I want us to make a small FPV racing and freestyle quadcopter in the 120 mm class, measured motor to motor across the diagonal. Pilots will buy it through hobby shops, assembled but without battery and receiver. They already own 450 mAh three-cell packs, 61 x 17 x 21 mm and 42 g, with XT30 plugs, and receivers up to 12 x 12 x 4.5 mm. They crash a lot, so shop spares must fit: propellers with a 1.5 mm bore and two M2 screws 5 mm apart, and electronics on the 20 x 20 mm M2 pattern. If one function of the electronics burns out, they shouldn't have to replace the rest.

Aim for 65 g without battery. Full thrust should be at least five times the flying weight, and a pack should last three minutes of racing. The pilot needs a live picture out to 300 m and a camera that can be set anywhere from level to 40 degrees up. It must survive 40 N upward at any one motor in a hard landing, and a 50 N push from the hand that holds it while the pack goes on. It has to go into a 180 x 160 x 45 mm case, ready to fly except for the pack. It's flown in dry weather up to 35 °C, over grass and dust.

We plan 5,000 a year. It should sell for about 130 euros, so building it can cost us about 65. I'd give up a few grams before I'd miss that price. We machine, mould plastics and assemble electronics ourselves, and we have the usual outside suppliers for castings, pressings, sheet work, rubber, plating, heat treatment and catalogue parts.

The designer's answer:

**What the pilot's numbers demand**

At the 65 g aim the craft flies at 107 g. My pieces add up to about 75 g, so I size for 117 g, or 1.15 N. Five times that is 5.8 N, or 1.45 N per rotor. Two loads size the structure: 40 N up at one motor, and 50 N down on the top. Three minutes from 0.45 Ah allows an average of 9 A if the pack is run flat, or 7.2 A with a fifth left in it to spare the cells.

**Fitting four discs round a camera**

| Choice | Taken | Alternative | Why the alternative loses |
|---|---|---|---|
| Motor positions | 96.8 mm across, 70.9 mm along | Square, 84.9 mm each way | Blade tips pass about 3 mm from the camera mount instead of 7.7 mm |
| Propeller | 62.2 mm (2.5 inch class) | 3 inch | Discs overlap at 70.9 mm; on a square layout they span 161 mm and cut into the canopy |
| | | 2 inch | About 1.35 N each even at 43,000 rpm: 4.7 times the weight |
| Frame | 4 mm phenolic laminate | 2 mm woven carbon | Saves about 7 g but costs several times as much |
| Electronics | Three stacked boards | One board | One burnt motor bridge scraps everything |

Front and rear discs clear each other by 70.9 − 62.2 = 8.7 mm.

**An arm that takes the landing**

The rear arm is 6.4 mm wide and is the worse one. Its highest stress lies about 28 mm from the motor, where the root blend has widened it to 6.9 mm: 6 × 40 × 28 / (6.9 × 4²) = 61 MPa. The laminate breaks in bending near 100 MPa. At 3 mm thick the stress would be 108 MPa, so the plate is 4 mm. A rounded horn beyond each motor takes knocks before the bell does.

**Thrust from a 14 mm motor**

Each rotor is a direct-drive brushless outrunner with an 11 x 5 mm stator, wound for 5,000 rpm/V. That gives 1.91 mN·m/A.

- With no limit, all four at full throttle would draw 36 A for seconds at a time, through a plug rated 30 A peak. A full pack would sag to 12.6 − 36 × 0.085 = 9.54 V. Winding and bridge would lose 9 × 0.35 = 3.15 V, and the remaining 6.39 V would give 32,000 rpm.
- Torque there is 9 × 1.91 = 17 mN·m, for about 1.7 N of thrust. Four rotors would give 6.8 N, or 5.9 times the weight.
- One motor alone peaks at 12 A and 23 mN·m. Its controller channel is rated 15 A.
- The speed controller therefore measures the pack's current and eases all four motors to hold it to 30 A.
- Held to 30 A, the pack gives 10.05 V. Each motor then gets 8.2 A at 9.0 V (4 × 8.2 × 9.0 / 10.05 = 29.4 A, plus 0.6 A for the electronics), for 30,500 rpm and 6.8 × 8.2 / 9 = 6.2 N, or 5.4 times the weight.
- With 102 mm of pitch, the pitch speed is 30,500 / 60 × 0.102 = 52 m/s.

Two 1.5 x 4 x 2 mm ball bearings sit at the ends of the base's tube. Thrust pulls the shaft upward, and a washer and clip under the lower bearing hold it. The propeller is centred by the shaft and driven by its two screws, each carrying 23 / (2 × 2.5) = 4.6 N at peak.

**Stack, canopy and tail**

The speed controller is lowest, next to the motor wires and battery lead. The flight controller sits above it, and silicone grommets keep motor vibration from its gyro. The video transmitter is on top, near the antenna.

The canopy narrows to a spine about 12 mm wide over the stack. Air reaches the boards, and the pilot reaches the USB socket and channel button without removing it. Its two cheeks carry the camera on two M2 screws. Friction holds the angle, and the window stops the lens at 0 and 59 degrees. At the tail, two 18 mm posts carry a bracket with a basket for the receiver. The antenna lies on top and shuts the receiver in.

**What each piece is made of**

| Piece | Material | Process | What it asks of the shape |
|---|---|---|---|
| Frame plate | Phenolic laminate | Drilled and routed | Rounded inner corners; 2 mm slots need a fine cutter |
| Canopy | PC | Injection moulded | Draft; two slides for the camera screw holes |
| Tail bracket | PA6 | Injection moulded | Parts at its top face |
| Propellers, two hands | PA6 | Injection moulded | Edges at least 0.3 mm, thicker at the tip |
| Battery pad | EPDM | Compression moulded | Stud heads that strip from the cavity |
| Motor base, bell cap | Aluminium 7075-T6 | Turned, milled, tapped, anodised | Critical diameters in one chucking |
| Bell ring | Steel S235 | Turned from tube, nickel plated | Plain bore; it carries the magnets' flux |
| Motor shaft | Stainless 420 | Headed, turned, hardened, ground | Plain steps |
| Three boards | FR4 | Etched, placed, reflowed | Common 20 x 20 mm holes |

At 5,000 craft a year there are 20,000 propellers and 20,000 of each motor piece that we make, which pays for moulds and heading tools. The plate stays routed, so its outline can change without a new tool.

**Bought in**

Wound stators, arc magnets, bearings, clips, washers, standoffs, grommets, spacers, screws, connectors, capacitor, camera, antenna and strap are catalogue parts. That serves the price and the supply of spares.

**Wires near spinning blades**

Three 1.1 mm wires lie side by side on each arm. A shrunk sleeve ties them to the motor base, so a tug doesn't reach the winding. They end on open pads along the controller's sides. The battery lead leaves at the tail, above two hooks on the plate. Camera and antenna leads have slack loops, so the canopy can be lifted before they are unplugged.

**Building and repairing it**

1. Build the motors on the bench and balance each bell.
2. Fit the stack screws, battery pad and strap to the plate, then the motors.
3. Lower the speed controller; solder the motor wires and battery lead.
4. Add the other boards and their harnesses, then posts and bracket.
5. Fit camera and antenna to the canopy, plug them in and screw it down.
6. Check the spin directions, then fit the propellers.

Four screws free the canopy. A motor comes off with four screws and three solder joints.

**Check against the brief**

The 30 A limit and the bridge cut-off are functions of the speed controller that aren't proved yet. The craft can't be released without that proof, the test of a shorted bridge, a shielded lens, a priced parts list and your answer on the weight.

| Target | Verdict |
|---|---|
| 120 mm diagonal | Met: √(96.8² + 70.9²) = 120 mm |
| 65 g without battery | Missed: about 75 g (plate 17, bases and stators 13, bells and propellers 17, boards 9, camera 3.3, canopy and tail 5.5, rest 10) |
| Thrust five times weight | To be tested; 5.4 calculated, with the pack held to 30 A |
| Three minutes of racing | To be tested; 7.2 A average available with a fifth left in the pack, hover takes about 4 A |
| Picture at 300 m | To be tested |
| Camera level to 40° | Met: 0 to 59° |
| 40 N at one motor | Met by calculation: 61 MPa against about 100 |
| 50 N on top | To be tested; 50 × 47 / 4 = 590 N·mm on about 18 mm³ gives some 33 MPa, and PC yields near 60 |
| Case 180 x 160 x 45 mm | Met: 159 x 137 x 37 mm, battery plug included |
| Pack, propeller and board fits | Met: XT30 plug, and a 110 mm strap for a path of about 87 mm round plate and pack; 1.49 mm shaft and two M2 screws 5 mm apart; M2 holes at 20 x 20 mm |
| Receiver up to 12 x 12 x 4.5 mm | Met: the basket is 12.6 mm high and about 12.5 x 4.86 mm at its tightest, so the thickest receiver has 4.86 − 4.5 = 0.36 mm of play. With the rear wall 0.3 mm further forward it would have 0.06 mm, less than a moulding varies |
| Electronics replaceable by function | Met: three boards |
| Dry weather, dust, 35 °C | To be tested: the motors are unsealed, and the speed controller's temperature in a long climb must be measured |
| 65 euros to build | Not costed; laminate plate, moulded plastics and catalogue parts serve it, but every piece must be priced before release |

These weak spots are all still open:

- The plate is heavier and more brittle than carbon. Carbon would still leave us near 68 g. A question for you: will 75 g do, or is 68 g worth the dearer plate?
- There is no fuse, and the pack's 30 A limit is too high to save a single bridge. The motor bridges are sized for the 12 A peak, not for a blocked propeller: then the speed controller has to shut the bridge off. This must be proved with a blocked propeller, which draws too little to blow a fuse. A shorted bridge must be tested too: if it overheats the board or lead, the red lead needs a fuse.
- With the camera 25 degrees up, the lens stands about 1 mm ahead of the canopy's nose and can take a head-on hit. The nose must come forward, or the camera's pivot go back, by more than that.

design.py (build123d, millimetres) builds the pieces and their assembly, and ends with product, the parts list, where each made piece names the folder of its shop programs. Its other words: bodies: what moves as one, the first standing still; joins: how the copies of a body hold; joints: a tree, each at 0 in the pose drawn; holds_by: the pair that keeps a setting, or hand, or load; flexible: thin and springy; stops: copies that meet at the end of a range; cables: drawn only; order: each copy with the way it comes from, and how far; show: about six seconds of the product at work; in_place: wound, tied or threaded where it sits; yearly: how many are made in a year; spec: the ratings, loads, sizes and flows of such a product; drives: what moves each axis; tools: tool points with their payload; balances: it walks, flies, swims or balances. Part 1 of 2:

FILE: design.py
"""The nose points to -y, the craft's left is +x."""
import functools
import math
from itertools import accumulate, pairwise

from build123d import *


UP = (Align.CENTER, Align.CENTER, Align.MIN)
DOWN = (Align.CENTER, Align.CENTER, Align.MAX)
SIDES = (1, -1)
LEAD_IN, LEAD_IN_FLARE = 0.3, 0.1  # length and radial opening of the lead-in to a press fit

# ---- M2 fasteners
M2, M2_PITCH, M2_CLEAR, M2_PILOT = 2.0, 0.4, 2.2, 1.6
HEAD_D, HEAD_H, HEX_KEY = 3.5, 1.1, 1.3
NUT_AF, NUT_H = 4.0, 1.6
SCREW_LENGTHS = {"Stack screw": 25, "Motor screw": 6, "Propeller screw": 7, "Post screw": 7, "Canopy screw": 8, "Foot screw": 8, "Camera screw": 4}

# ---- Frame plate
WHEELBASE, DIAGONAL_ANGLE = 120.0, 36.2
MOTOR_X = WHEELBASE / 2 * math.cos(math.radians(DIAGONAL_ANGLE))
MOTOR_Y = WHEELBASE / 2 * math.sin(math.radians(DIAGONAL_ANGLE))
BELLY, EDGE_BREAK = 4.0, 0.25
PLATE_T = 4.0
DECK = BELLY + PLATE_T
ARM_ANGLE = {1: 31.5, -1: -27.2}  # rear and front arm, from +x
ARM_W = {1: 6.4, -1: 6.1}
ARM_ROOT = {1: (40.0, 33.0), -1: (39.0, 28.8)}  # from the motor to the root corners of the inner and the outer edge
ARM_ROOT_R = {1: (15.0, 16.0), -1: (13.0, 11.0)}
WAIST = (13.5, -2.0, 25.0)  # x, y and radius of a corner
TAIL = [(6.1, 26.9, 1.5), (6.1, 29.0, 1.5), (7.2, 30.1, 0.5), (7.2, 33.4, 0.4), (3.9, 30.9, 3.0), (3.9, 25.0, 1.5)]  # the hook beside the battery lead
NOSE = [(7.4, -43.2, 5.0), (11.8, -34.6, 16.0)]
PAD_R, PAD_BLEND = 7.1, 15.0
HORN_R, HORN_OFFSET, HORN_BLEND = 4.3, (4.8, 7.5), 1.5
MOTOR_PCD, CLIP_RELIEF = 9.0, 4.0  # 11xx motor foot: four M2 on a 9 mm circle
PLATE_WINDOWS, WINDOW_CORNER = [(2.0, 8.0, 22.0), (-28.0, 12.0, 23.0)], 2.0  # y, width, length
STRAP_SLOT_X, STRAP_SLOT_W, STRAP_SLOT_L = 7.0, 2.0, 17.0

# ---- Battery pad and strap
PAD_T, CUSHION_T, CUSHION_Y = 1.0, 2.2, 13.0  # the cushions at its ends keep the pack off the screw heads
PAD_WINDOW = (6.0, 30.0, 2.0)  # width, length and corner radius
STUDS = [(8.7, -16.5), (4.4, 17.0)]
STUD_D, STUD_HEAD_D, STUD_HEAD_H = 3.0, 4.2, 1.2
PAD_OUTLINE = [(11.4, -20.5, 2.0), (11.4, -12.8, 2.0), (5.4, -11.5, 2.0), (5.4, 11.0, 2.0), (7.0, 13.0, 2.0), (7.0, 19.6, 2.0)]
STRAP_W, STRAP_T, STRAP_FOLD = 15.0, 0.7, 12.5  # 110 long, for a 450 mAh pack of 17 x 21; folded flat

# ---- Motor 1105, 5000 rpm/V: heights from its foot
BELL_D, RING_ID, RING_Z, RING_TOP, BELL_TOP = 14.0, 13.0, 3.6, 10.9, 12.5
STATOR_D, STATOR_H, STATOR_Z, TEETH, POLES = 11.0, 5.0, 3.6, 9, 12
YOKE_D, TOOTH_W, SHOE_T, SLOT_GAP, COIL_W, COIL_END = 6.6, 1.1, 0.5, 0.9, 2.3, 0.8
AIR_GAP, MAGNET_W, GLUE_GAP = 0.2, 2.45, 0.02
MAGNET_NOTCH_W, MAGNET_NOTCH_DEPTH, MAGNET_TOP = 2.5, 0.5, STATOR_Z + STATOR_H  # notches in the cap space the magnets
BASE_T, BASE_R, BASE_FLAT_R, SCALLOP_R, SCALLOP_AT = 2.0, 6.2, 5.8, 2.0, 5.4
TAB_W, TAB_R, TAB_TOP, TAB_LIFT, TAB_BLEND = 3.4, 8.2, 1.3, 0.4, 1.6
TUBE_D, TUBE_TOP, STATOR_SEAT_D, TUBE_BORE = 5.0, 8.8, 6.0, 3.5
BEARING_BORE, BEARING_D, BEARING_H, BEARING_SPLIT, BALL_TRACK, BALL_D = 1.5, 4.0, 2.0, 2.3, 2.7, 0.8  # 681XZZ
BEARING_SEAT_D = BEARING_D - 0.01
SHAFT_D, SHAFT_END, SHAFT_TOP = 1.49, -1.6, 17.2
COLLAR_D, COLLAR_HOLE, COLLAR_TOP = 2.01, 2.0, 12.3
SHOULDER_D = 2.6  # the cap is pressed down onto it, and it stands on the upper bearing
WASHER_D, WASHER_T, END_PLAY = 2.5, 0.4, 0.2
CLIP_D, CLIP_T, GROOVE_D, GROOVE_W = 2.9, 0.3, 1.2, 0.5
CLIP_Z = -END_PLAY - WASHER_T - CLIP_T
CAP_Z, CAP_ROOF, CAP_RECESS_D, CAP_SPIGOT_D, CAP_RIM_TOP = MAGNET_TOP - MAGNET_NOTCH_DEPTH, 10.5, 11.6, RING_ID + 0.03, 11.9
CAP_HUB_R, CAP_FLAT_R, CAP_WINDOW_FLOOR, SPOKES, SPOKE_W, SPOKE_ANGLE, SPOKE_BLEND = 4.2, 4.5, 10.4, 3, 3.0, 30.0, 1.6
WIRE_D, SLEEVE_WALL = 1.1, 0.3
SLEEVE_ROWS = [(7.1, 2.9), (8.4, 2.9), (9.0, 2.4), (9.6, 2.3), (11.0, 1.9)]  # radius, inside height

# ---- Propeller 2540, three blades: 102 mm of pitch from three quarters of the radius outward
PROP_D, BLADES, BLADE_ANGLE = 62.2, 3, -24.0  # the first blade, from the line of the screws
HUB_D, HUB_H, HUB_ROUND, HUB_BORE, PROP_SCREW_PITCH = 9.0, 5.0, 0.3, 1.47, 5.0  # T-mount: a push fit on the 1.5 shaft, two M2 5 apart
HUB_POCKET, HUB_POCKET_Y, HUB_ROOF = (3.2, 1.7), 2.55, 1.0  # cored from below
GATE_AT, GATE_WELL_W, GATE_WELL_DEPTH = (2.2, 2.3), 1.6, 0.7  # a well under the hub keeps the gate's vestige off the bell, and one opposite keeps the balance
BLADE_CAMBER = 0.05
BLADE = [  # along the span; leading and trailing edge across it; their heights; thickness of the blade and of its edges, which grows at the tip so that it fills
    (1.8, 3.2, -3.2, 4.0, 0.7, 1.5, 0.3), (4.2, 4.2, -4.1, 4.4, 0.5, 1.4, 0.3), (7.0, 4.7, -4.5, 5.5, 0.5, 1.3, 0.3), (11.0, 4.9, -4.7, 6.3, 0.5, 1.2, 0.3),
    (14.2, 4.9, -4.7, 6.6, 0.5, 1.2, 0.3), (17.4, 4.8, -4.5, 6.7, 0.6, 1.1, 0.3), (20.5, 4.5, -4.3, 6.6, 0.7, 1.1, 0.3), (23.6, 3.9, -4.1, 6.3, 0.8, 1.1, 0.3),
    (25.7, 3.4, -4.1, 5.7, 1.0, 1.0, 0.3), (27.8, 2.6, -4.4, 5.2, 1.2, 1.0, 0.4), (29.5, 1.5, -5.2, 4.8, 1.2, 1.0, 0.5), (31.2, -2.6, -6.6, 3.3, 1.3, 0.9, 0.7)]
ROTORS = {  # side (x), end (y), angle of the propeller's screws
    "rear left": (1, 1, 76.0), "rear right": (-1, 1, 104.0), "front left": (1, -1, -70.5), "front right": (-1, -1, 250.5)}

# ---- Board stack
STACK = 20.0  # 20 x 20 M2 flight stack
BOARD, BOARD_R, BOARD_T, VTX_T = 26.0, 3.0, 1.2, 1.0
EDGE = BOARD / 2
GROMMET_D, GROMMET_NECK, GROMMET_FLANGE = 4.4, 3.0, 1.5
GROMMET_H = 2 * GROMMET_FLANGE + BOARD_T
SPACER_D, SHORT_SPACER, LONG_SPACER = 4.0, 1.0, 6.0
ESC_Z = DECK + NUT_H + GROMMET_FLANGE
FC_Z = ESC_Z + GROMMET_H + SHORT_SPACER
VTX_Z = FC_Z + BOARD_T + GROMMET_FLANGE + LONG_SPACER
ESC_TOP, FC_TOP, VTX_TOP = ESC_Z + BOARD_T, FC_Z + BOARD_T, VTX_Z + VTX_T
ESC_W, ESC_WING_L = 30.4, 21.2
ESC_TAB_W, ESC_TAB_Y, ESC_LIP_Y = 13.4, 24.8, 14.4  # the battery tab at its rear and the lip at its front
MOTOR_PAD_X, MOTOR_PAD_Y = 13.7, (2.1, 5.7, 9.2)
BATTERY_PAD_X, BATTERY_PAD_Y = 3.3, 22.3  # behind the capacitor
VTX_NOTCH_X, VTX_NOTCH_L = 12.3, 13.6
SH_DEPTH, SH_H, SH_MOUTH_H, SH_REACH, SH_FLANGE, SH_GAP, SH_PITCH = 4.25, 2.9, 1.9, 3.2, 1.0, 0.55, 1.0  # JST SH, side entry
SH_OUT, SH_GRIP = SH_GAP + SH_FLANGE, 0.03
SOCKETS = {  # poles, middle of the mouth on the board, the way it faces
    "transmitter": (4, (-12.3, -1.1, VTX_TOP), 180), "video": (7, (13.4, -3.0, FC_TOP), 0),
    "throttle out": (6, (0.0, -EDGE, FC_TOP), -90), "throttle in": (6, (0.0, -EDGE, ESC_TOP), -90)}
FC_TAB_X, FC_TAB_L = 14.2, 10.4  # under the video socket
USB_AT, USB_W, USB_L, USB_H = (-13.2, 0.0), 7.5, 5.3, 2.5  # micro USB B
USB_LIP, USB_LIP_L, USB_OVERHANG, USB_NOTCH_L = 0.25, 0.6, 0.7, 9.2  # its flared mouth hangs over a notch in the board
BUTTON_AT, BUTTON_W, BUTTON_L, BUTTON_H = (-10.8, 5.3), 2.9, 4.2, 1.4
BUTTON_TERMINAL_W, BUTTON_SPAN = 1.9, 4.9
SHIELD_X, SHIELD_Y, SHIELD_H, SHIELD_T = (-5.4, 9.6), (-5.8, 6.3), 1.4, 0.15
SHIELD_VENTS, SHIELD_VENT_D = [(7.9, 5.5), (7.9, 4.5)], 0.5
UFL_AT, UFL_H = (7.1, -2.0), 2.6  # Hirose U.FL, mated
CAPACITOR_D, CAPACITOR_L, CAPACITOR_Y, CAPACITOR_PITCH, LEG_D = 6.3, 8.0, 16.6, 2.5, 0.5
THIN_WIRE_D, LEAD_D, COAX_D = 0.8, 1.65, 0.81
XT30_AT, XT30_ANGLE = (7.3, 60.5, 19.0), 32.3  # the middle of its back; where it points, from +x
XT30_W, XT30_H, XT30_L, XT30_GRIP, XT30_PITCH, XT30_PIN = 10.2, 5.2, 10.5, 3.0, 5.0, 2.0  # Amass XT30U-M
XT30_RIM, XT30_GRIP_DEPTH, XT30_SCOOP, XT30_FLANKS = 0.55, 0.35, (-1.4, 3.7), (-2.0, 4.5)  # the grip: a scoop in each face, between these places across it, and its sunk flanks
CUP_L, LEAD_BEND = 1.0, {1: (8.5, 44.0), -1: (8.0, 33.0)}  # radius and angle of the sleeved bend, plus and minus

# ---- Canopy
WALL = 1.1
CANOPY = [  # y, crown; then x and z of the shoulder, of the knee that the skirt bends round, and of the hem
    (28.5, 35.4, 3.4, 33.2, 4.5, 30.9, 13.5, 29.4), (20.5, 35.4, 3.5, 33.2, 4.6, 30.8, 13.5, 29.4), (11.0, 35.6, 3.9, 33.2, 4.9, 31.0, 11.5, 27.6),
    (4.0, 36.0, 4.3, 33.3, 5.5, 30.6, 10.5, 24.8), (-3.0, 36.5, 5.1, 33.2, 6.4, 30.2, 10.3, 23.0), (-10.0, 36.9, 6.2, 32.8, 8.2, 29.2, 11.2, 20.0),
    (-16.0, 36.9, 7.2, 31.6, 9.7, 25.5, 12.0, 13.0), (-21.0, 36.5, 7.8, 30.0, 10.0, 22.5, 12.9, 7.0), (-26.0, 35.4, 8.3, 28.0, 9.4, 20.5, 10.6, 6.5),
    (-31.4, 33.5, 8.7, 26.0, 9.1, 18.0, 9.6, 6.5), (-36.0, 31.0, 8.3, 23.5, 8.7, 16.0, 9.1, 6.5), (-39.0, 28.6, 7.5, 21.5, 7.8, 14.5, 8.1, 6.5),
    (-40.9, 25.4, 6.3, 19.0, 6.6, 13.0, 6.9, 6.5), (-42.2, 20.0, 4.4, 15.0, 4.6, 11.0, 4.9, 6.5), (-42.7, 14.5, 2.4, 12.0, 2.5, 9.0, 2.7, 6.5)]
CANOPY_FULLNESS, NOSE_LEAN = 0.66, 1.0
CANOPY_PLAN = [(20.0, -46.0, 0), (20.0, -8.0, 0), (8.0, -2.0, 0), (5.6, 8.0, 10.0), (6.8, 14.6, 10.0), (14.6, 22.7, 2.55), (6.4, 23.2, 6.0), (3.9, 24.3, 3.0)]
CANOPY_TIP = (27.3, 1.6)  # the tail's corner and its radius
CANOPY_ARCH = [(-23.2, DECK, 0), (-18.5, 23.5, 14.0), (-12.5, 29.7, 6.0), (1.0, 30.4, 60.0), (14.0, 28.5, 0), (17.0, 27.0, 0)]  # y, z and radius along the open side
FOOT_OUTLINE = [(9.0, -21.5, 0), (18.3, -26.5, 2.0), (13.5, -33.1, 2.2), (8.5, -31.5, 0)]
FOOT_H = 1.3
LEG = [  # rising from the foot: z, then its corners from the rear round to the front; the first two rows are its bevel
    (DECK + 0.6, (10.6, -20.6), (15.9, -27.0), (12.2, -31.5), (8.2, -30.9)), (DECK + 3.0, (10.3, -19.8), (15.0, -26.4), (11.6, -30.8), (8.2, -30.6)),
    (DECK + 5.5, (10.1, -19.2), (13.0, -24.4), (10.9, -29.6), (8.2, -30.2)), (DECK + 9.0, (9.9, -18.6), (11.4, -22.4), (9.9, -27.8), (8.2, -29.0)),
    (DECK + 14.0, (9.2, -18.0), (9.5, -21.0), (8.7, -25.0), (8.2, -26.0))]
FOOT_SCREW_AT, FOOT_HOLE_DEPTH = (11.4, -26.2), 4.4
TIE_Y, TIE_SLOT_X, TIE_SLOT_W, TIE_SLOT_L, TIE_W, TIE_T = 11.0, 2.2, 1.2, 2.4, 1.3, 0.5
TIE_HEAD, TIE_SEAT = (3.0, 2.8, 2.4), (2.0, 5.0)  # its ratchet head, and the pad under the spine that the antenna bears on
WINDOW_R, WINDOW_FLARE = 6.3, 1.3
BROW = [(6.9, -46.0, 0), (6.9, -32.3, 2.2), (0.0, -30.9, 15.0)]

# ---- Camera, 14 mm nano size
PIVOT = (0.0, -31.4, 21.0)
TILT, TILT_MAX = 25.0, 59.0
CAMERA_W, CAMERA_BACK, CAMERA_FRONT, CAMERA_R = 14.0, 6.2, 2.2, 2.2
NECK_D, BARREL_D, BARREL_FROM, BARREL_TO, GLASS_D = 8.0, 12.0, 7.3, 11.2, 8.4
CAMERA_SEAT, CHEEK_X, CHEEK_PAD_W, CHEEK_SPOT_D = CAMERA_W + 0.1, 8.7, 4.4, 3.9
CAMERA_PLUG_Z, SLACK_AT = 3.2, (-3.0, 22.0)  # its plug; x and z of its wires' slack

# ---- Tail
POST_X, POST_Y, POST_D, POST_L = 9.0, 20.5, 3.5, 18.0
LUG_T, BOSS_T, BOSS_R = 2.0, 2.0, 2.15
BRACKET_TOP = DECK + POST_L + LUG_T
BOSS_TOP = BRACKET_TOP + BOSS_T
BRACKET_H, BRACKET_WALL, LUG_R, POST_SEAT_D = 3.0, 0.8, 2.5, POST_D + 0.2
EYELET_AT, EYELET_D, EYELET_BORE = (11.3, 22.9), 3.1, 1.8
CAGE_X, CAGE_Y, CAGE_R, RIB_X, NOTCH_X, NOTCH_W, NOTCH_DEPTH = 9.6, 26.8, 1.3, 4.3, 7.4, 1.1, 1.0
BASKET_H, SADDLE_W, SADDLE_H = 13.0, 4.0, 1.9  # the cage goes on down as a basket for a receiver of up to 12 x 12 x 4.5, and bears the antenna
ANTENNA_Z, ANTENNA_D, ANTENNA_NECK_D, WHIP_D = 31.7, 5.0, 3.1, 1.6
ANTENNA_Y = (5.0, 31.5, 34.0, 35.1)  # sleeve, taper, neck
WHIP = [(0.0, 35.0), (0.7, 39.8), (0.2, 44.0)]
DRAFT = 0.6


# ======== Shapes that several pieces use

def along(angle, length, across=0.0):
    """The point that lies length along the direction angle and across to its left."""
    return Vector(length, across).rotate(Axis.Z, angle)


def rounded(corners):
    """A flat face through corners (x, y, radius)."""
    edges, ends = [], []
    points = [Vector(x, y) for x, y, _ in corners]
    for k, (point, (_, _, radius)) in enumerate(zip(points, corners)):
        back, on = (points[k - 1] - point).normalized(), (points[(k + 1) % len(points)] - point).normalized()
        reach = radius / math.tan(math.radians(back.get_angle(on)) / 2) if radius else 0
        ends.append((point + back * reach, point + on * reach))
        if radius:
            edges.append(Edge.make_tangent_arc(ends[-1][0], -back, ends[-1][1]))
    edges += [Edge.make_line(a[1], b[0]) for a, b in pairwise(ends + ends[:1])]
    face = Face(Wire(edges))
    return face if face.normal_at().Z > 0 else -face


def both_sides(half):
    """The corners of a half outline, then those of its mirror image."""
    return half + [(-x, y, radius) for x, y, radius in reversed(half) if x]


def even(rows, count):
    """Rows at even steps, on curves that pass through the given ones and never overshoot them."""
    steps = [math.hypot(b[0] - a[0], max(abs(v - u) for u, v in zip(a[1:3], b[1:3]))) for a, b in pairwise(rows)]
    rates = [[(v - u) / h for u, v in zip(a, b)] for (a, b), h in zip(pairwise(rows), steps)]
    slopes = [rates[0], *([2 * p * q / (p + q) if p * q > 0 else 0 for p, q in zip(a, b)] for a, b in pairwise(rates)), rates[-1]]
    starts, out = [0, *accumulate(steps)], []
    for i in range(count):
        s = i * starts[-1] / (count - 1)
        k = min(sum(s > start for start in starts[1:]), len(steps) - 1)
        t, h = (s - starts[k]) / steps[k], steps[k]
        out.append([(1 + 2 * t) * (1 - t) ** 2 * a + t * (1 - t) ** 2 * h * p + t * t * (3 - 2 * t) * b + t * t * (t - 1) * h * q
                    for a, b, p, q in zip(rows[k], rows[k + 1], slopes[k], slopes[k + 1])])
    return out


def smooth(points):
    return Edge.make_spline(points, parameters=list(range(len(points))))


def closed(*curves):
    """A loop of curves, each joined to the next by a straight line; a curve of one point is a corner."""
    links = [Edge.make_line(a[-1], b[0]) for a, b in pairwise(curves + curves[:1])]
    return Wire([edge for curve, link in zip(curves, links) for edge in ([smooth(curve), link] if len(curve) > 1 else [link])])


def revolved(profile):
    """The solid that a profile of (radius, z) sweeps about Z."""
    return Solid.revolve(Face(Wire.make_polygon([(r, 0, z) for r, z in profile])), 360, Axis.Z)


def tube(outer, inner, length):
    with BuildPart() as piece:
        Cylinder(outer / 2, length, align=UP)
        Hole(inner / 2)
    return piece.part


def lead_in(bore):
    """The cone that opens a bore's lower end."""
    return Solid.make_cone(bore / 2 + LEAD_IN_FLARE, bore / 2, LEAD_IN)


def paired(x, y):
    return [(side * x, y) for side in SIDES]


def arm_direction(side, end):
    """The direction from a motor in along its arm."""
    return 180 + ARM_ANGLE[end] if side > 0 else -ARM_ANGLE[end]


def motor_place(name):
    side, end, _ = ROTORS[name]
    return Location((side * MOTOR_X, end * MOTOR_Y, DECK), (0, 0, arm_direction(side, end)))


def anticlockwise(name):
    return ROTORS[name][0] == ROTORS[name][1]


def rotor_place(name):
    side, end, angle = ROTORS[name]
    return Location((side * MOTOR_X, end * MOTOR_Y, DECK), (0, 0, angle + (0 if anticlockwise(name) else 180)))


def socket_place(name):
    return Location(SOCKETS[name][1], (0, 0, SOCKETS[name][2]))


STACK_HOLES = [(x * STACK / 2, y * STACK / 2) for y in SIDES for x in SIDES]
FOOT_HOLES = [along(45 + 90 * k, MOTOR_PCD / 2) for k in range(4)]
MOTOR_HOLES = [(motor_place(name) * Pos(hole)).position for name in ROTORS for hole in FOOT_HOLES]
PROP_HOLES = paired(PROP_SCREW_PITCH / 2, 0)
STUD_HOLES = [hole for stud in STUDS for hole in paired(*stud)]
POSTS = paired(POST_X, POST_Y)
PLATE_SCREW_HOLES = STACK_HOLES + POSTS + paired(*FOOT_SCREW_AT) + [(hole.X, hole.Y) for hole in MOTOR_HOLES]


# ======== Frame

def arm_corners(end):
    """The corners of an arm on the +x side, from its inner edge's root round the motor to its outer edge's root."""
    motor, half = Vector(MOTOR_X, end * MOTOR_Y), end * ARM_W[end] / 2
    (inner, outer), (inner_r, outer_r) = ARM_ROOT[end], ARM_ROOT_R[end]
    corners = [(-inner, -half, inner_r), (0, -half, 0), (0, half, 0), (-outer, half, outer_r)]
    return [(*tuple(motor + along(ARM_ANGLE[end], length, across))[:2], radius) for length, across, radius in corners]


@functools.cache
def plate_outline():
    motors = [Vector(side * MOTOR_X, end * MOTOR_Y) for side, end, _ in ROTORS.values()]
    horns = [motor + Vector(math.copysign(HORN_OFFSET[0], motor.X), math.copysign(HORN_OFFSET[1], motor.Y)) for motor in motors]
    on_pad = lambda vertex: any(abs((Vector(vertex) - motor).length - PAD_R) < 1e-3 for motor in motors)
    with BuildSketch() as outline:
        add(rounded(both_sides(NOSE + arm_corners(-1)[::-1] + [WAIST] + arm_corners(1) + TAIL)))
        with Locations(motors):
            Circle(PAD_R)
        fillet([v for v in outline.vertices() if on_pad(v) and abs(abs(v.Y) - MOTOR_Y) > 1e-3], PAD_BLEND)
        with Locations(horns):
            Circle(HORN_R)
        fillet([v for v in outline.vertices() if on_pad(v) and any(abs((Vector(v) - horn).length - HORN_R) < 1e-3 for horn in horns)], HORN_BLEND)
    return outline.sketch


@functools.cache
def plate_openings():
    with BuildSketch() as openings:
        for y, width, length in PLATE_WINDOWS:
            with Locations((0, y)):
                RectangleRounded(width, length, WINDOW_CORNER)
        with Locations(paired(STRAP_SLOT_X, 0)):
            SlotOverall(STRAP_SLOT_L, STRAP_SLOT_W, rotation=90)
    return openings.sketch


def make_frame_plate():
    with BuildPart() as plate:
        extrude(plate_outline(), PLATE_T)
        chamfer(plate.edges().group_by(Axis.Z)[-1], EDGE_BREAK)
        extrude(plate_openings(), PLATE_T, mode=Mode.SUBTRACT)
        with Locations(PLATE_SCREW_HOLES):
            Hole(M2_CLEAR / 2)
        with Locations(STUD_HOLES):
            Hole(STUD_D / 2)
        with Locations([(side * MOTOR_X, end * MOTOR_Y) for side, end, _ in ROTORS.values()]):
            Hole(CLIP_RELIEF / 2)
    return plate.part


def make_battery_pad():
    """A grippy rubber mat under the plate; its four studs are pulled through until their heads spring out."""
    neck, head = STUD_D / 2 - 0.05, STUD_HEAD_D / 2
    with BuildPart() as pad:
        with BuildSketch():
            add(rounded(both_sides(PAD_OUTLINE)))
            RectangleRounded(*PAD_WINDOW, mode=Mode.SUBTRACT)
        extrude(amount=-CUSHION_T)
        with Locations((0, 0, -PAD_T)):
            Box(BOARD, 2 * CUSHION_Y, CUSHION_T, align=DOWN, mode=Mode.SUBTRACT)
        with Locations(STUD_HOLES):
            add(revolved([(0, 0), (neck, 0), (neck, PLATE_T), (head, PLATE_T), (head, PLATE_T + 0.3), (neck - 0.3, PLATE_T + STUD_HEAD_H), (0, PLATE_T + STUD_HEAD_H)]))
    return pad.part


def make_battery_strap():
    layer = [BELLY - PAD_T - STRAP_T / 2 - 0.05 - k * (STRAP_T + 0.05) for k in range(4)]
    over = DECK + STRAP_T / 2
    run = [(STRAP_SLOT_X - 1.5, layer[0]), (-STRAP_SLOT_X, layer[0]), (-STRAP_SLOT_X, over), (STRAP_SLOT_X, over), (STRAP_SLOT_X, layer[1]),
           (-STRAP_FOLD, layer[1]), (-STRAP_FOLD, layer[2]), (STRAP_FOLD, layer[2]), (STRAP_FOLD, layer[3]), (-STRAP_FOLD, layer[3])]
    with BuildPart() as strap:
        with BuildSketch(Plane.XZ):
            for a, b in pairwise(run):
                SlotCenterPoint(((a[0] + b[0]) / 2, (a[1] + b[1]) / 2), b, STRAP_T)
        extrude(amount=STRAP_W / 2, both=True)
    return strap.part


# ======== Motor

@functools.cache
def base_outline():
    """The base seen from above: four screw arms between scallops, and the tab that the wires lie on."""
    with BuildSketch() as outline:
        Circle(BASE_R)
        with Locations((TAB_R / 2 - 0.15, 0)):
            RectangleRounded(TAB_R, TAB_W, 0.6)
        fillet([v for v in outline.vertices() if abs(math.hypot(v.X, v.Y) - BASE_R) < 1e-3 and v.X > 0], TAB_BLEND)
        with PolarLocations(SCALLOP_AT + SCALLOP_R, 3, 90, 270):
            SlotCenterToCenter(2 * SCALLOP_R, 2 * SCALLOP_R, mode=Mode.SUBTRACT)
    return outline.sketch


BASE_PROFILE = [(TUBE_D / 2 - 0.2, TUBE_TOP), (TUBE_D / 2, TUBE_TOP - 0.2), (TUBE_D / 2, STATOR_Z), (STATOR_SEAT_D / 2, STATOR_Z), (STATOR_SEAT_D / 2, BASE_T),
                (BASE_FLAT_R, BASE_T), (TAB_R, TAB_TOP), (TAB_R, TAB_LIFT), (BASE_R + 0.3, TAB_LIFT), (BASE_R + 0.3, 0)]


def make_motor_base():
    with BuildPart() as base:
        add(revolved([(0, TUBE_TOP), *BASE_PROFILE, (0, 0)]))
        extrude(base_outline(), TUBE_TOP, mode=Mode.INTERSECT)
        Hole(TUBE_BORE / 2)
        with Locations((0, 0, 0), (0, 0, TUBE_TOP - BEARING_H)):
            Cylinder(BEARING_SEAT_D / 2, BEARING_H, align=UP, mode=Mode.SUBTRACT)
        with Locations(Plane.XY, -Plane.XY.offset(TUBE_TOP)):
            add(lead_in(BEARING_SEAT_D), mode=Mode.SUBTRACT)
        with Locations(FOOT_HOLES):
            Cylinder(M2 / 2, BASE_T, align=UP, mode=Mode.SUBTRACT)
    return base.part


def make_stator_core():
    with BuildPart() as core:
        with BuildSketch():
            Circle(STATOR_D / 2)
            Circle(STATOR_D / 2 - SHOE_T, mode=Mode.SUBTRACT)
            with PolarLocations(STATOR_D / 2, TEETH):
                Rectangle(4 * SHOE_T, SLOT_GAP, mode=Mode.SUBTRACT)
            Circle(YOKE_D / 2)
            with PolarLocations((STATOR_D - SHOE_T) / 4, TEETH, 180 / TEETH):
                Rectangle((STATOR_D - SHOE_T) / 2, TOOTH_W)
            Circle(TUBE_D / 2 + GLUE_GAP, mode=Mode.SUBTRACT)
        extrude(amount=STATOR_H)
    return core.part


def make_stator_winding():
    """Nine coils, and under them the ring of wire that links them to the three leads."""
    inner, outer = YOKE_D / 2 + 0.1, STATOR_D / 2 - SHOE_T - 0.15
    with BuildPart() as coil:
        with BuildSketch(Plane.YZ.offset(inner)):
            with Locations((0, STATOR_H / 2)):
                RectangleRounded(COIL_W, STATOR_H + 2 * COIL_END, 1.0)
                Rectangle(TOOTH_W, STATOR_H, mode=Mode.SUBTRACT)
        extrude(amount=outer - inner)
    with BuildPart() as winding:
        with PolarLocations(0, TEETH, 180 / TEETH):
            add(coil.part)
        with Locations((0, 0, -COIL_END - 0.3)):
            add(tube(2 * outer - 0.8, 2 * inner + 0.4, 0.5))
    return winding.part


def make_bearing_outer_ring():
    r, split = BEARING_D / 2, BEARING_SPLIT / 2 + 0.02
    with BuildPart() as ring:
        add(revolved([(split, 0.15), (r - 0.4, 0.15), (r - 0.4, 0), (r, 0), (r, BEARING_H), (r - 0.4, BEARING_H), (r - 0.4, BEARING_H - 0.15), (split, BEARING_H - 0.15)]))
        with Locations((0, 0, BEARING_H / 2)):
            Torus(BALL_TRACK / 2, BALL_D / 2)
    return ring.part


def make_bearing_inner_ring():
    with BuildPart() as ring:
        add(tube(BEARING_SPLIT, BEARING_BORE, BEARING_H))
        with Locations((0, 0, BEARING_H / 2)):
            Torus(BALL_TRACK / 2, BALL_D / 2 + 0.01, mode=Mode.SUBTRACT)
    return ring.part


def shaft_profile(stock=0.0, groove=True):
    """Stock is what the grinder takes from each side."""
    r, collar, shoulder = (d / 2 + stock for d in (SHAFT_D, COLLAR_D, SHOULDER_D))
    neck = [(r, CLIP_Z), (GROOVE_D / 2, CLIP_Z), (GROOVE_D / 2, CLIP_Z + GROOVE_W), (r, CLIP_Z + GROOVE_W)] if groove else []
    return [(0, SHAFT_END), (r - 0.2, SHAFT_END), (r, SHAFT_END + 0.2), *neck, (r, TUBE_TOP), (shoulder, TUBE_TOP), (shoulder, CAP_ROOF), (collar, CAP_ROOF),
            (collar, COLLAR_TOP - LEAD_IN), (collar - LEAD_IN_FLARE, COLLAR_TOP), (r, COLLAR_TOP), (r, SHAFT_TOP - 0.2), (r - 0.2, SHAFT_TOP), (0, SHAFT_TOP)]


def make_motor_shaft():
    with BuildPart() as shaft:
        add(revolved(shaft_profile()))
    return shaft.part


def make_thrust_washer():
    return tube(WASHER_D, BEARING_BORE + 0.05, WASHER_T)


def make_shaft_clip():
    with BuildPart() as clip:
        with BuildSketch():
            Circle(CLIP_D / 2)
            Circle(GROOVE_D / 2, mode=Mode.SUBTRACT)
            Polygon((0, -0.5), (CLIP_D, -0.7), (CLIP_D, 0.7), (0, 0.5), align=None, mode=Mode.SUBTRACT)
        extrude(amount=CLIP_T)
    return clip.part


def make_bell_ring():
    with BuildPart() as ring:
        with Locations((0, 0, RING_Z)):
            Cylinder(BELL_D / 2, RING_TOP - RING_Z, align=UP)
        Hole(RING_ID / 2)
        chamfer(ring.edges().filter_by(GeomType.CIRCLE).group_by(Axis.Z)[-1].sort_by(SortBy.RADIUS)[0], 0.1)
    return ring.part


def make_magnet():
    with BuildPart() as magnet:
        with BuildSketch(Plane.XY.offset(STATOR_Z)):
            Circle(RING_ID / 2 - GLUE_GAP)
            Circle(STATOR_D / 2 + AIR_GAP, mode=Mode.SUBTRACT)
            Rectangle(RING_ID, MAGNET_W, align=(Align.MIN, Align.CENTER), mode=Mode.INTERSECT)
        extrude(amount=STATOR_H)
    return magnet.part


@functools.cache
def spoke_outline():
    with BuildSketch() as star:
        Circle(CAP_HUB_R)
        with PolarLocations(BELL_D * 0.35, SPOKES, SPOKE_ANGLE):
            Rectangle(BELL_D * 0.7, SPOKE_W)
        fillet([v for v in star.vertices() if math.hypot(v.X, v.Y) < BELL_D / 2 and abs(v.Y) > 1e-3], SPOKE_BLEND)
    return star.sketch


CAP_PROFILE = [(CAP_SPIGOT_D / 2 - LEAD_IN_FLARE, CAP_Z), (CAP_SPIGOT_D / 2, CAP_Z + LEAD_IN), (CAP_SPIGOT_D / 2, RING_TOP), (BELL_D / 2, RING_TOP), (BELL_D / 2, CAP_RIM_TOP), (CAP_FLAT_R, BELL_TOP)]


def make_bell_cap():
    with BuildPart() as cap:
        add(revolved([(0, CAP_ROOF), (CAP_RECESS_D / 2, CAP_ROOF), (CAP_RECESS_D / 2, CAP_Z), *CAP_PROFILE, (0, BELL_TOP)]))
        with BuildSketch(Plane.XY.offset(CAP_WINDOW_FLOOR)):
            Circle(BELL_D / 2 + 1)
            add(spoke_outline(), mode=Mode.SUBTRACT)
        extrude(amount=BELL_TOP, mode=Mode.SUBTRACT)
        with BuildSketch(Plane.XY.offset(CAP_Z)):
            with PolarLocations(RING_ID / 2, POLES):
                Rectangle(MAGNET_NOTCH_W, MAGNET_NOTCH_W)
        extrude(amount=MAGNET_NOTCH_DEPTH, mode=Mode.SUBTRACT)
        Hole(COLLAR_HOLE / 2)
        with Locations(PROP_HOLES):
            Hole(M2 / 2)
    return cap.part


def make_wire_sleeve():
    def ramp(wall, past):
        floor, rows = TAB_LIFT - GLUE_GAP - wall, [(SLEEVE_ROWS[0][0] - past, SLEEVE_ROWS[0][1]), *SLEEVE_ROWS[1:-1], (SLEEVE_ROWS[-1][0] + past, SLEEVE_ROWS[-1][1])]
        half = TAB_W / 2 + GLUE_GAP + wall
        sections = [Plane.YZ.offset(r) * rounded(both_sides([(half, floor, 0), (half, top + wall, 0.3 + wall)])) for r, top in rows]
        return Solid.make_loft([section.outer_wire() for section in sections], ruled=True)

    with BuildPart() as sleeve:
        add(ramp(SLEEVE_WALL, 0))
        add(ramp(0, 0.1), mode=Mode.SUBTRACT)
    return sleeve.part


# ======== Propellers

def blade_curve(row, face):
    """Points from the leading to the trailing edge: on the upper face (1), the camber line (0) or the lower face (-1)."""
    span, lead, trail, lead_z, trail_z, thick, land = row
    points = []
    for f in (0, 0.04, 0.13, 0.28, 0.48, 0.68, 0.86, 1):
        fullness = 2.6 * math.sqrt(f) * (1 - f)
        camber = 4 * BLADE_CAMBER * (lead - trail) * f * (1 - f)
        points.append(Vector(span, lead + (trail - lead) * f, lead_z + (trail_z - lead_z) * f + camber + face * (land + (thick - land) * fullness) / 2))
    return points


def blade_rows():
    return even(BLADE, 22)


def hub_pockets():
    with BuildPart() as pockets:
        with BuildSketch():
            with GridLocations(0, 2 * HUB_POCKET_Y, 1, 2):
                SlotOverall(*HUB_POCKET)
        extrude(amount=HUB_H - HUB_ROOF, taper=DRAFT)
        with BuildSketch():
            for side in SIDES:
                gate, pocket = Vector(GATE_AT) * side, Vector((HUB_POCKET[0] - HUB_POCKET[1]) / 2, HUB_POCKET_Y) * side
                SlotCenterPoint((gate + pocket) / 2, gate, GATE_WELL_W)
        extrude(amount=GATE_WELL_DEPTH, taper=DRAFT)
        add(lead_in(HUB_BORE))
    return pockets.part


def propeller_hub():
    with BuildPart() as hub:
        Cone(HUB_D / 2, HUB_D / 2 - HUB_H * math.tan(math.radians(DRAFT)), HUB_H, align=UP)
        fillet(hub.edges().group_by(Axis.Z)[-1], HUB_ROUND)
        Hole(HUB_BORE / 2)
        with Locations(PROP_HOLES):
            Hole(M2_CLEAR / 2)
        add(hub_pockets(), mode=Mode.SUBTRACT)
    return hub.part


@functools.cache
def make_propeller_ccw():
    with BuildPart() as blade:
        add(Solid.make_loft([closed(blade_curve(row, 1), blade_curve(row, -1)[::-1]) for row in blade_rows()]))
        Cylinder(PROP_D / 2, 4 * HUB_H, mode=Mode.INTERSECT)
        Hole(HUB_D / 2 - 0.3)
    with BuildPart() as propeller:
        with PolarLocations(0, BLADES, BLADE_ANGLE):
            add(blade.part)
        add(propeller_hub())
    return propeller.part


def make_propeller_cw():
    with BuildPart() as propeller:
        mirror(make_propeller_ccw(), Plane.XZ)
    return propeller.part


# ======== Canopy and tail

def canopy_arch(row):
    """Points across the canopy, from hem to hem: a skirt, the crown, the other skirt."""
    y, crown, *rest = row
    shoulder, knee, hem = (Vector(x, y, z) for x, z in zip(rest[::2], rest[1::2]))
    top = Vector(0, y, crown)
    corner = shoulder + (shoulder - knee) * ((crown - shoulder.Z) / (shoulder.Z - knee.Z))
    b, c = top + (corner - top) * CANOPY_FULLNESS, shoulder + (corner - shoulder) * CANOPY_FULLNESS
    half = [top * (1 - t) ** 3 + b * (3 * t * (1 - t) ** 2) + c * (3 * t * t * (1 - t)) + shoulder * t ** 3 for t in (0, 0.2, 0.4, 0.6, 0.8, 1)]
    half += [shoulder * (1 - t) ** 2 + knee * (2 * t * (1 - t)) + hem * t * t for t in (0.14, 0.32, 0.53, 0.76, 1)]
    return [Vector(-p.X, p.Y, p.Z) for p in half[:0:-1]] + half


@functools.cache
def canopy_form(wall):
    """The canopy's outer form, or the form that lies a wall's thickness inside it, closed below the plate's top."""
    grid = [canopy_arch(row) for row in even(CANOPY, 30)]
    around = lambda items, k: items[min(k + 1, len(items) - 1)] - items[max(k - 1, 0)]
    normal = lambda i, j: around([arch[j] for arch in grid], i).cross(around(grid[i], j)).normalized()
    arches = [[point - normal(i, j) * wall for j, point in enumerate(arch)] for i, arch in enumerate(grid)]
    for end, y in ((0, CANOPY[0][0]), (-1, CANOPY[-1][0] + wall)):
        arches[end] = [Vector(p.X, y, p.Z) for p in arches[end]]
    leaning = lambda points: [p + Vector(0, (p.Z - BOSS_TOP) * math.tan(math.radians(NOSE_LEAN)), 0) for p in points]
    under = lambda hem: leaning([Vector(hem.X * 1.08, hem.Y, BELLY - wall)])
    return Solid.make_loft([closed(leaning(arch), under(arch[-1]), under(arch[0])) for arch in arches])


def canopy_side_opening():
    """All that lies under the canopy's lower edge, seen from the side."""
    corners = [(-60, DECK, 0), *CANOPY_ARCH, (45, CANOPY_ARCH[-1][1], 0), (45, -15, 0), (-60, -15, 0)]
    return Solid.extrude(Plane.YZ.offset(-35) * rounded(corners), (70, 0, 0))


def camera_window():
    sill_z = PIVOT[2] + WINDOW_R - BARREL_D / 2
    top = WINDOW_R + 20 * math.tan(math.radians(WINDOW_FLARE))
    with BuildPart() as window:
        with BuildSketch(Plane.XZ.offset(-BROW[-1][1] - 1)):
            with BuildLine():
                left, right = (along(-WINDOW_FLARE, WINDOW_R) for _ in SIDES)
                ThreePointArc((-left.X, sill_z + left.Y), (0, sill_z - WINDOW_R), (right.X, sill_z + right.Y))
                Polyline((right.X, sill_z + right.Y), (top, sill_z + 20), (-top, sill_z + 20), (-left.X, sill_z + left.Y))
            make_face()
        extrude(amount=20)
        extrude(rounded(both_sides(BROW)), 45, mode=Mode.INTERSECT)
    return window.part


def cheek_holes(side, reach=2.0):
    """The spot face and hole for a camera screw."""
    with BuildPart() as holes:
        with Locations(Plane((side * CHEEK_X, PIVOT[1], PIVOT[2]), z_dir=(side, 0, 0))):
            Cylinder(CHEEK_SPOT_D / 2, reach, align=UP)
            Cylinder(M2_CLEAR / 2, CHEEK_X - CAMERA_W / 2, align=DOWN)
    return holes.part


@functools.cache
def canopy_outside():
    """The canopy as a solid lump, with all that is formed from above."""
    levels = [Wire.make_polygon([(x, y, z) for x, y in [*corners, (corners[-1][0], corners[0][1])]]) for z, *corners in LEG]
    with BuildPart() as foot:
        extrude(Pos(0, 0, DECK - 1) * rounded(FOOT_OUTLINE), FOOT_H + 1)
        fillet(foot.edges().group_by(Axis.Z)[-1].filter_by(lambda edge: edge.center().X > 10), 0.4)
        add([Solid.make_loft(levels[:2]), Solid.make_loft(levels[1:])])
    with BuildPart() as lump:
        add(canopy_form(0))
        extrude(rounded(both_sides(CANOPY_PLAN + [(0, *CANOPY_TIP)])), 45, mode=Mode.INTERSECT)
        add(foot.part)
        mirror(foot.part, Plane.YZ)
        add(camera_window(), mode=Mode.SUBTRACT)
        with Locations([(x, y, BOSS_TOP) for x, y in POSTS]):
            Cylinder(BOSS_R, BOSS_T, align=DOWN)
            Cylinder(BOSS_R, 6, align=UP, mode=Mode.SUBTRACT)
            Cylinder(M2_CLEAR / 2, BOSS_T + 0.5, align=DOWN, mode=Mode.SUBTRACT)
        with Locations([(x, y, ANTENNA_Z) for x, y in paired(TIE_SLOT_X, TIE_Y)]):
            Box(TIE_SLOT_W, TIE_SLOT_L, 6, align=UP, mode=Mode.SUBTRACT)
    return lump.part


@functools.cache
def canopy_room():
    """All that is formed from below: the hollow and the open sides, less the pads for camera and antenna and the tail's bosses."""
    with BuildPart() as room:
        add(canopy_form(WALL))
        add(canopy_side_opening())
        for side in SIDES:
            seat = Plane((side * CAMERA_SEAT / 2, *PIVOT[1:]), (0, side, 0), Vector(side, 0, 0).rotate(Axis.Y, -side * DRAFT))
            flare = 14 * math.tan(math.radians(2 * DRAFT))
            pad = rounded(both_sides([(CHEEK_PAD_W / 2, -CHEEK_PAD_W / 2, CHEEK_PAD_W / 2 - 0.1), (CHEEK_PAD_W / 2 + flare, 14, 0)]))
            extrude(seat * pad, 3, mode=Mode.SUBTRACT)
        with Locations([(x, y, BRACKET_TOP) for x, y in POSTS]):
            Cylinder(BOSS_R + WALL, 6, align=UP, mode=Mode.SUBTRACT)
        with Locations((0, TIE_Y, ANTENNA_Z + ANTENNA_D / 2)):
            Box(*TIE_SEAT, WALL, align=UP, mode=Mode.SUBTRACT)
        with Locations([(x, y, DECK) for x, y in paired(*FOOT_SCREW_AT)]):
            Cylinder(M2_PILOT / 2, FOOT_HOLE_DEPTH, align=UP)
    return room.part


def make_canopy():
    with BuildPart() as canopy:
        add(canopy_outside())
        add(canopy_room(), mode=Mode.SUBTRACT)
        add([cheek_holes(side) for side in SIDES], mode=Mode.SUBTRACT)
    return canopy.part


def cage_form(less):
    """The cage's outside, or what lies so much within it, from its top at z = 0 to its floor."""
    front, round_post = POST_Y - BRACKET_WALL / 2 + less, POST_SEAT_D / 2 + less
    with BuildPart() as form:
        extrude(rounded(both_sides([(CAGE_X - less, front, 0), (CAGE_X - less, CAGE_Y - less, CAGE_R - less)])), -BASKET_H, taper=DRAFT)
        with Locations(POSTS):
            Cone(round_post + BASKET_H * math.tan(math.radians(DRAFT)), round_post, BASKET_H, align=DOWN, mode=Mode.SUBTRACT)
    return form.part


@functools.cache
def cage_well():
    """The room for the receiver, open below between the two bars that it stands on."""
    with BuildPart() as well:
        add(cage_form(BRACKET_WALL))
        with Locations([(x, y, -BASKET_H) for x, y in paired(RIB_X, POST_Y)]):
            Box(BRACKET_WALL, CAGE_Y - POST_Y, 2 * BRACKET_WALL, align=(Align.CENTER, Align.MIN, Align.MIN), mode=Mode.SUBTRACT)
    return well.part


def make_tail_bracket():
    """Caps the two posts. The owner's receiver stands in its cage, shut in by the antenna on the two saddles; its eyelets take the receiver's aerials. Its top is z = 0."""
    with BuildPart() as bracket:
        add(cage_form(0))
        with BuildSketch():
            with Locations(POSTS):
                Circle(LUG_R)
            with Locations(paired(*EYELET_AT)):
                Circle(EYELET_D / 2)
        extrude(amount=-BRACKET_H)
        add(cage_well(), mode=Mode.SUBTRACT)
        with Locations(POSTS):
            Hole(M2_CLEAR / 2)
        with Locations([(x, y, -LUG_T) for x, y in POSTS]):
            Cylinder(POST_SEAT_D / 2, BRACKET_H, align=DOWN, mode=Mode.SUBTRACT)
        with Locations(paired(*EYELET_AT)):
            Hole(EYELET_BORE / 2)
        with Locations(paired(NOTCH_X, CAGE_Y)):
            Box(NOTCH_W, 4 * BRACKET_WALL, NOTCH_DEPTH, align=DOWN, mode=Mode.SUBTRACT)
        with Locations((0, POST_Y), (0, CAGE_Y - BRACKET_WALL / 2)):
            Box(SADDLE_W, BRACKET_WALL, SADDLE_H, align=UP)
        with Locations(Plane.XZ.offset(-CAGE_Y)):
            with Locations((0, ANTENNA_Z - BRACKET_TOP)):
                Cylinder(ANTENNA_D / 2, CAGE_Y, mode=Mode.SUBTRACT)
    return bracket.part


def make_tail_post():
    return tube(POST_D, M2, POST_L)


# ======== Camera and antenna; the camera's origin is its pivot, and it looks along -y

def make_camera():
    with BuildPart() as camera:
        with BuildSketch(Plane.XZ.offset(-CAMERA_BACK)):
            RectangleRounded(CAMERA_W, CAMERA_W, CAMERA_R)
        extrude(amount=CAMERA_BACK + CAMERA_FRONT)
        chamfer(camera.edges().group_by(Axis.Y)[0], 0.4)
        with Locations(Plane.XZ.offset(CAMERA_FRONT)):
            Cylinder(NECK_D / 2 + 0.7, 1.8, align=UP)  # the lens holder
            with GridLocations(9.4, 9.4, 2, 2):
                Cylinder(0.9, 0.4, align=UP)  # the housing's screws
        for side in SIDES:
            with Locations(Plane.YZ.offset(side * (CAMERA_W / 2 - 1.5))):
                Cylinder(M2 / 2, 3, mode=Mode.SUBTRACT)
        with Locations((0, CAMERA_BACK - SH_REACH / 2, CAMERA_PLUG_Z + SH_H / 2)):
            Box(4 * SH_PITCH, SH_REACH, SH_MOUTH_H, mode=Mode.SUBTRACT)
    return camera.part


def make_lens_barrel():
    r = BARREL_D / 2
    with BuildPart() as barrel:
        add(revolved([(0, CAMERA_FRONT + 1.8), (NECK_D / 2, CAMERA_FRONT + 1.8), (NECK_D / 2, BARREL_FROM), (r, BARREL_FROM), (r, BARREL_TO - 0.3), (r - 0.3, BARREL_TO),
                      (GLASS_D / 2 + 0.4, BARREL_TO), (GLASS_D / 2, BARREL_TO - 0.7), (0, BARREL_TO - 0.7)]), rotation=(90, 0, 0))
    return barrel.part

def make_lens_glass():
    with BuildPart() as glass:
        with BuildSketch():
            with BuildLine():
                Polyline((GLASS_D / 2 - 0.1, 0.7 - BARREL_TO), (0, 0.7 - BARREL_TO), (0, -0.6 - BARREL_TO))
                TangentArc((0, -0.6 - BARREL_TO), (GLASS_D / 2 - 0.1, 0.7 - BARREL_TO), tangent=(1, 0))
            make_face()
        revolve(axis=Axis.Y)
    return glass.part


def make_antenna():
    radii = [ANTENNA_D / 2] * 2 + [ANTENNA_NECK_D / 2] * 2
    with BuildPart() as antenna:
        add(revolved([(0, ANTENNA_Y[0]), *zip(radii, ANTENNA_Y), (0, ANTENNA_Y[-1])]), rotation=(-90, 0, 0))
        with BuildLine() as whip:
            ThreePointArc(*WHIP)
        with BuildSketch(Plane(whip.line @ 0, z_dir=whip.line % 0)):
            Circle(WHIP_D / 2)
        sweep(path=whip.line)
    return antenna.part


def make_antenna_tie():
    """Over the spine, down through its slots and round the antenna's sleeve, which it draws against the spine. The antenna's axis is z = 0."""
    spine, half = CANOPY[2][1] - ANTENNA_Z, TIE_SLOT_X - TIE_SLOT_W / 2 + 0.02
    with BuildSketch() as inside:
        Circle(ANTENNA_D / 2)
        add(rounded(both_sides([(half, 0, 0), (half, spine - 0.1, 0.15), (0, spine + 0.1, 5.0)])))
    with BuildPart() as tie:
        with BuildSketch(Plane.XZ):
            offset(inside.sketch, TIE_T)
            add(inside.sketch, mode=Mode.SUBTRACT)
        extrude(amount=TIE_W / 2, both=True)
        with Locations((0, 0, -ANTENNA_D / 2 - 0.1)):
            Box(*TIE_HEAD, align=DOWN)
    return tie.part


def make_antenna_socket():
    with BuildPart() as socket:
        Box(2.6, 2.6, 0.35, align=UP)
        Cylinder(1.0, 1.25, align=UP)
    return socket.part


def make_antenna_plug():
    with BuildPart() as plug:
        with Locations((0, 0, 0.4)):
            Cylinder(1.35, UFL_H - 0.5, align=UP)
        with BuildSketch(Plane.XY.offset(UFL_H)):
            Polygon((-1.5, -1.5), (1.7, -1.5), (1.7, 3.5), (1.2, 3.5), (1.2, 4.2), (-1.1, 4.2), (-1.1, 3.5), (-1.5, 3.5), align=None)
        extrude(amount=SHIELD_H + 0.05 - UFL_H)
        Cylinder(1.0, 1.25, align=UP, mode=Mode.SUBTRACT)
        with Locations((0, 0, UFL_H)):
            Hole(0.35, 0.3)
    return plug.part


def make_antenna_ferrule():
    with BuildPart() as ferrule:
        with BuildSketch(Plane.XZ.offset(-4.2)):
            with Locations((0, (UFL_H + SHIELD_H + 0.05) / 2)):
                RectangleRounded(1.9, UFL_H - SHIELD_H - 0.05, 0.3)
        extrude(amount=-2.1)
    return ferrule.part


# ======== Boards, bare, and the parts on them that show or take a plug

def board(outline, thickness, hole, more_holes=()):
    with BuildPart() as bare:
        extrude(rounded(outline), thickness)
        with Locations(STACK_HOLES):
            Hole(hole / 2)
        for at, d in more_holes:
            with Locations(at):
                Hole(d / 2)
    return bare.part


ESC_OUTLINE = both_sides([(ESC_TAB_W / 2, -ESC_LIP_Y, 0.5), (ESC_TAB_W / 2, -EDGE, 0.5), (EDGE, -EDGE, 1.5), (EDGE, -ESC_WING_L / 2, 0.5),
                          (ESC_W / 2, -ESC_WING_L / 2, 0.5), (ESC_W / 2, ESC_WING_L / 2, 0.5), (EDGE, ESC_WING_L / 2, 0.5),
                          (EDGE, EDGE, 1.5), (ESC_TAB_W / 2, EDGE, 2.5), (ESC_TAB_W / 2, ESC_TAB_Y, 1.0)])
FC_TAB_Y = [SOCKETS["video"][1][1] + way * FC_TAB_L / 2 for way in (-1, 1)]
FC_OUTLINE = [(EDGE, -EDGE, BOARD_R), (EDGE, FC_TAB_Y[0], 0.5), (FC_TAB_X, FC_TAB_Y[0], 0.5), (FC_TAB_X, FC_TAB_Y[1], 0.5), (EDGE, FC_TAB_Y[1], 0.5),
              (EDGE, EDGE, BOARD_R), (-EDGE, EDGE, BOARD_R), (-EDGE, USB_NOTCH_L / 2 + 0.7, 0.5), (USB_AT[0] + USB_OVERHANG, USB_NOTCH_L / 2, 0.5),
              (USB_AT[0] + USB_OVERHANG, -USB_NOTCH_L / 2, 0.5), (-EDGE, -USB_NOTCH_L / 2 - 0.7, 0.5), (-EDGE, -EDGE, BOARD_R)]
VTX_OUTLINE = both_sides([(EDGE, -EDGE, BOARD_R), (EDGE, -VTX_NOTCH_L / 2 - 0.7, 0.5), (VTX_NOTCH_X, -VTX_NOTCH_L / 2, 0.5),
                          (VTX_NOTCH_X, VTX_NOTCH_L / 2, 0.5), (EDGE, VTX_NOTCH_L / 2 + 0.7, 0.5), (EDGE, EDGE, BOARD_R)])
CAPACITOR_HOLES = paired(CAPACITOR_PITCH / 2, CAPACITOR_Y)


def make_speed_controller():
    return board(ESC_OUTLINE, BOARD_T, GROMMET_NECK, [(at, LEG_D + 0.3) for at in CAPACITOR_HOLES])


def make_flight_controller():
    return board(FC_OUTLINE, BOARD_T, GROMMET_NECK)


def make_video_transmitter():
    return board(VTX_OUTLINE, VTX_T, M2_CLEAR)


def sh_socket(poles):
    """JST SH: its mouth is at the origin and faces +x."""
    with BuildPart() as socket:
        Box(SH_DEPTH, (poles + 2) * SH_PITCH, SH_H, align=(Align.MAX, Align.CENTER, Align.MIN))
        with Locations((-SH_REACH / 2, 0, SH_H / 2)):
            Box(SH_REACH, (poles + 1) * SH_PITCH, SH_MOUTH_H, mode=Mode.SUBTRACT)
        with Locations((-SH_DEPTH, 0, SH_H / 2)):
            with GridLocations(0, SH_PITCH, 1, poles):
                Box(0.8, 0.25, SH_H, mode=Mode.SUBTRACT)  # where its contacts are pushed in
    return socket.part


def sh_plug(poles):
    with BuildPart() as plug:
        with Locations((SH_GAP, 0, SH_H / 2)):
            Box(SH_REACH + SH_GAP, (poles + 1) * SH_PITCH + SH_GRIP, SH_MOUTH_H, align=(Align.MAX, Align.CENTER, Align.CENTER))
            chamfer(plug.edges().group_by(Axis.X)[0], 0.3)
            Box(SH_FLANGE, (poles + 2.8) * SH_PITCH, SH_H - 0.3, align=(Align.MIN, Align.CENTER, Align.CENTER))
    return plug.part


def make_transmitter_socket():
    return sh_socket(SOCKETS["transmitter"][0])


def make_transmitter_plug():
    return sh_plug(SOCKETS["transmitter"][0])


def make_video_socket():
    return sh_socket(SOCKETS["video"][0])


def make_video_plug():
    return sh_plug(SOCKETS["video"][0])


def make_throttle_socket():
    return sh_socket(SOCKETS["throttle in"][0])


def make_throttle_plug():
    return sh_plug(SOCKETS["throttle in"][0])


def make_camera_plug():
    return sh_plug(3)


def make_usb_socket():
    """Micro USB B: its mouth, 6.9 x 1.85, is at the origin and faces -x."""
    def section(half, low, high):
        return Plane.YZ * rounded(both_sides([(half - 0.7, low, 0.3), (half, low + 0.7, 0.3), (half, high, 0.4)]))

    with BuildPart() as socket:
        extrude(section(USB_W / 2, 0, USB_H), USB_L)
        loft([section(USB_W / 2 + USB_LIP, -USB_LIP, USB_H + USB_LIP), Pos(USB_LIP_L, 0) * section(USB_W / 2, 0, USB_H)])
        extrude(section(6.9 / 2, 0.3, 2.15), USB_L - 1.3, mode=Mode.SUBTRACT)
        with Locations((1.0, 0, 1.55)):
            Box(USB_L - 2, 5.0, 0.6, align=(Align.MIN, Align.CENTER, Align.CENTER))  # the tongue
    return socket.part


def make_button_case():
    with BuildPart() as case:
        Box(BUTTON_W, BUTTON_L, BUTTON_H, align=UP)
        chamfer(case.edges().filter_by(Axis.Z), 0.3)
        Box(BUTTON_TERMINAL_W, BUTTON_SPAN, BUTTON_H - 0.3, align=UP)
        with Locations((0, 0, BUTTON_H)):
            Hole(0.8, 0.5)
            with GridLocations(0, BUTTON_L - 0.4, 1, 2):
                Box(0.9, 0.15, 0.2, align=DOWN, mode=Mode.SUBTRACT)  # the slits of its cover
    return case.part


def make_button_plunger():
    with BuildPart() as plunger:
        with Locations((0, 0, BUTTON_H - 0.5)):
            Cylinder(0.78, 1.0, align=UP)
        fillet(plunger.edges().group_by(Axis.Z)[-1], 0.2)
    return plunger.part


def make_shield_can():
    width, length = SHIELD_X[1] - SHIELD_X[0], SHIELD_Y[1] - SHIELD_Y[0]
    with BuildPart() as can:
        with Locations((sum(SHIELD_X) / 2, sum(SHIELD_Y) / 2)):
            Box(width, length, SHIELD_H, align=UP)
            Box(width - 2 * SHIELD_T, length - 2 * SHIELD_T, SHIELD_H - SHIELD_T, align=UP, mode=Mode.SUBTRACT)
        with Locations(UFL_AT):
            Hole(1.95)
        with Locations(SHIELD_VENTS):
            Hole(SHIELD_VENT_D / 2)
    return can.part


def make_capacitor():
    """It stands on the speed controller, with its legs straight down through the board."""
    with BuildPart() as capacitor:
        Cylinder(CAPACITOR_D / 2, CAPACITOR_L, align=UP)
        fillet(capacitor.edges().filter_by(GeomType.CIRCLE), 0.4)
        with Locations(paired(CAPACITOR_PITCH / 2, 0)):
            Cylinder(LEG_D / 2, BOARD_T + 0.5, align=DOWN)
    return capacitor.part


def make_battery_plug():
    """XT30: the middle of its back is the origin, and its mouth faces +x. The minus side's corners are cut off as its key."""
    def section(x, less):
        y, z = XT30_W / 2 - less, XT30_H / 2 - less
        return Plane.YZ.offset(x) * rounded([(y, -z, 0.3), (y, z, 0.3), (1.3 - y, z, 1.0), (-y, z - 1.3, 1.0), (-y, 1.3 - z, 1.0), (1.3 - y, -z, 1.0)])

    middle, half, (low, high) = (XT30_RIM + XT30_GRIP) / 2, (XT30_GRIP - XT30_RIM) / 2, XT30_SCOOP
    with BuildPart() as grip:
        with BuildSketch():
            add(Pos(middle, 0) * rounded(both_sides([(0, low - 0.2, 0), (half, low + 0.8, 0.8), (half, high - 0.8, 0.8), (0, high + 0.2, 0)])))
            with Locations((middle, 0)):
                Rectangle(0.5, XT30_W)
            with Locations([(middle, y + math.copysign(XT30_W / 2, y)) for y in XT30_FLANKS]):
                Rectangle(2 * half, XT30_W)
        extrude(amount=XT30_H, both=True)
        extrude(section(0, XT30_GRIP_DEPTH), XT30_L, mode=Mode.SUBTRACT)
    with BuildPart() as plug:
        extrude(section(0, 0), XT30_L)
        add(grip.part, mode=Mode.SUBTRACT)
        extrude(section(XT30_GRIP + 1.5, 0.55), XT30_L, mode=Mode.SUBTRACT)
        with Locations(Plane.YZ):
            with Locations(paired(XT30_PITCH / 2, 0)):
                Hole(XT30_PIN / 2)
    return plug.part


def make_plug_pin():
    r = XT30_PIN / 2
    with BuildPart() as pin:
        add(revolved([(0, -CUP_L), (LEAD_D / 2, -CUP_L), (LEAD_D / 2, 0), (r, 0), (r, XT30_L - 1.5), (r - 0.4, XT30_L - 1), (0, XT30_L - 1)]), rotation=(0, 90, 0))
    return pin.part


def sleeve_path(pole):
    """In the plug's coordinates, from its back face along the lead; pole 1 is plus."""
    radius, angle = LEAD_BEND[pole]
    start = Vector(0, pole * XT30_PITCH / 2)
    bend = start - Vector(CUP_L, 0)
    return Wire([Edge.make_line(start, bend), Edge.make_tangent_arc(bend, (-1, 0, 0), bend - Vector(0, radius) + along(90 + angle, radius))])
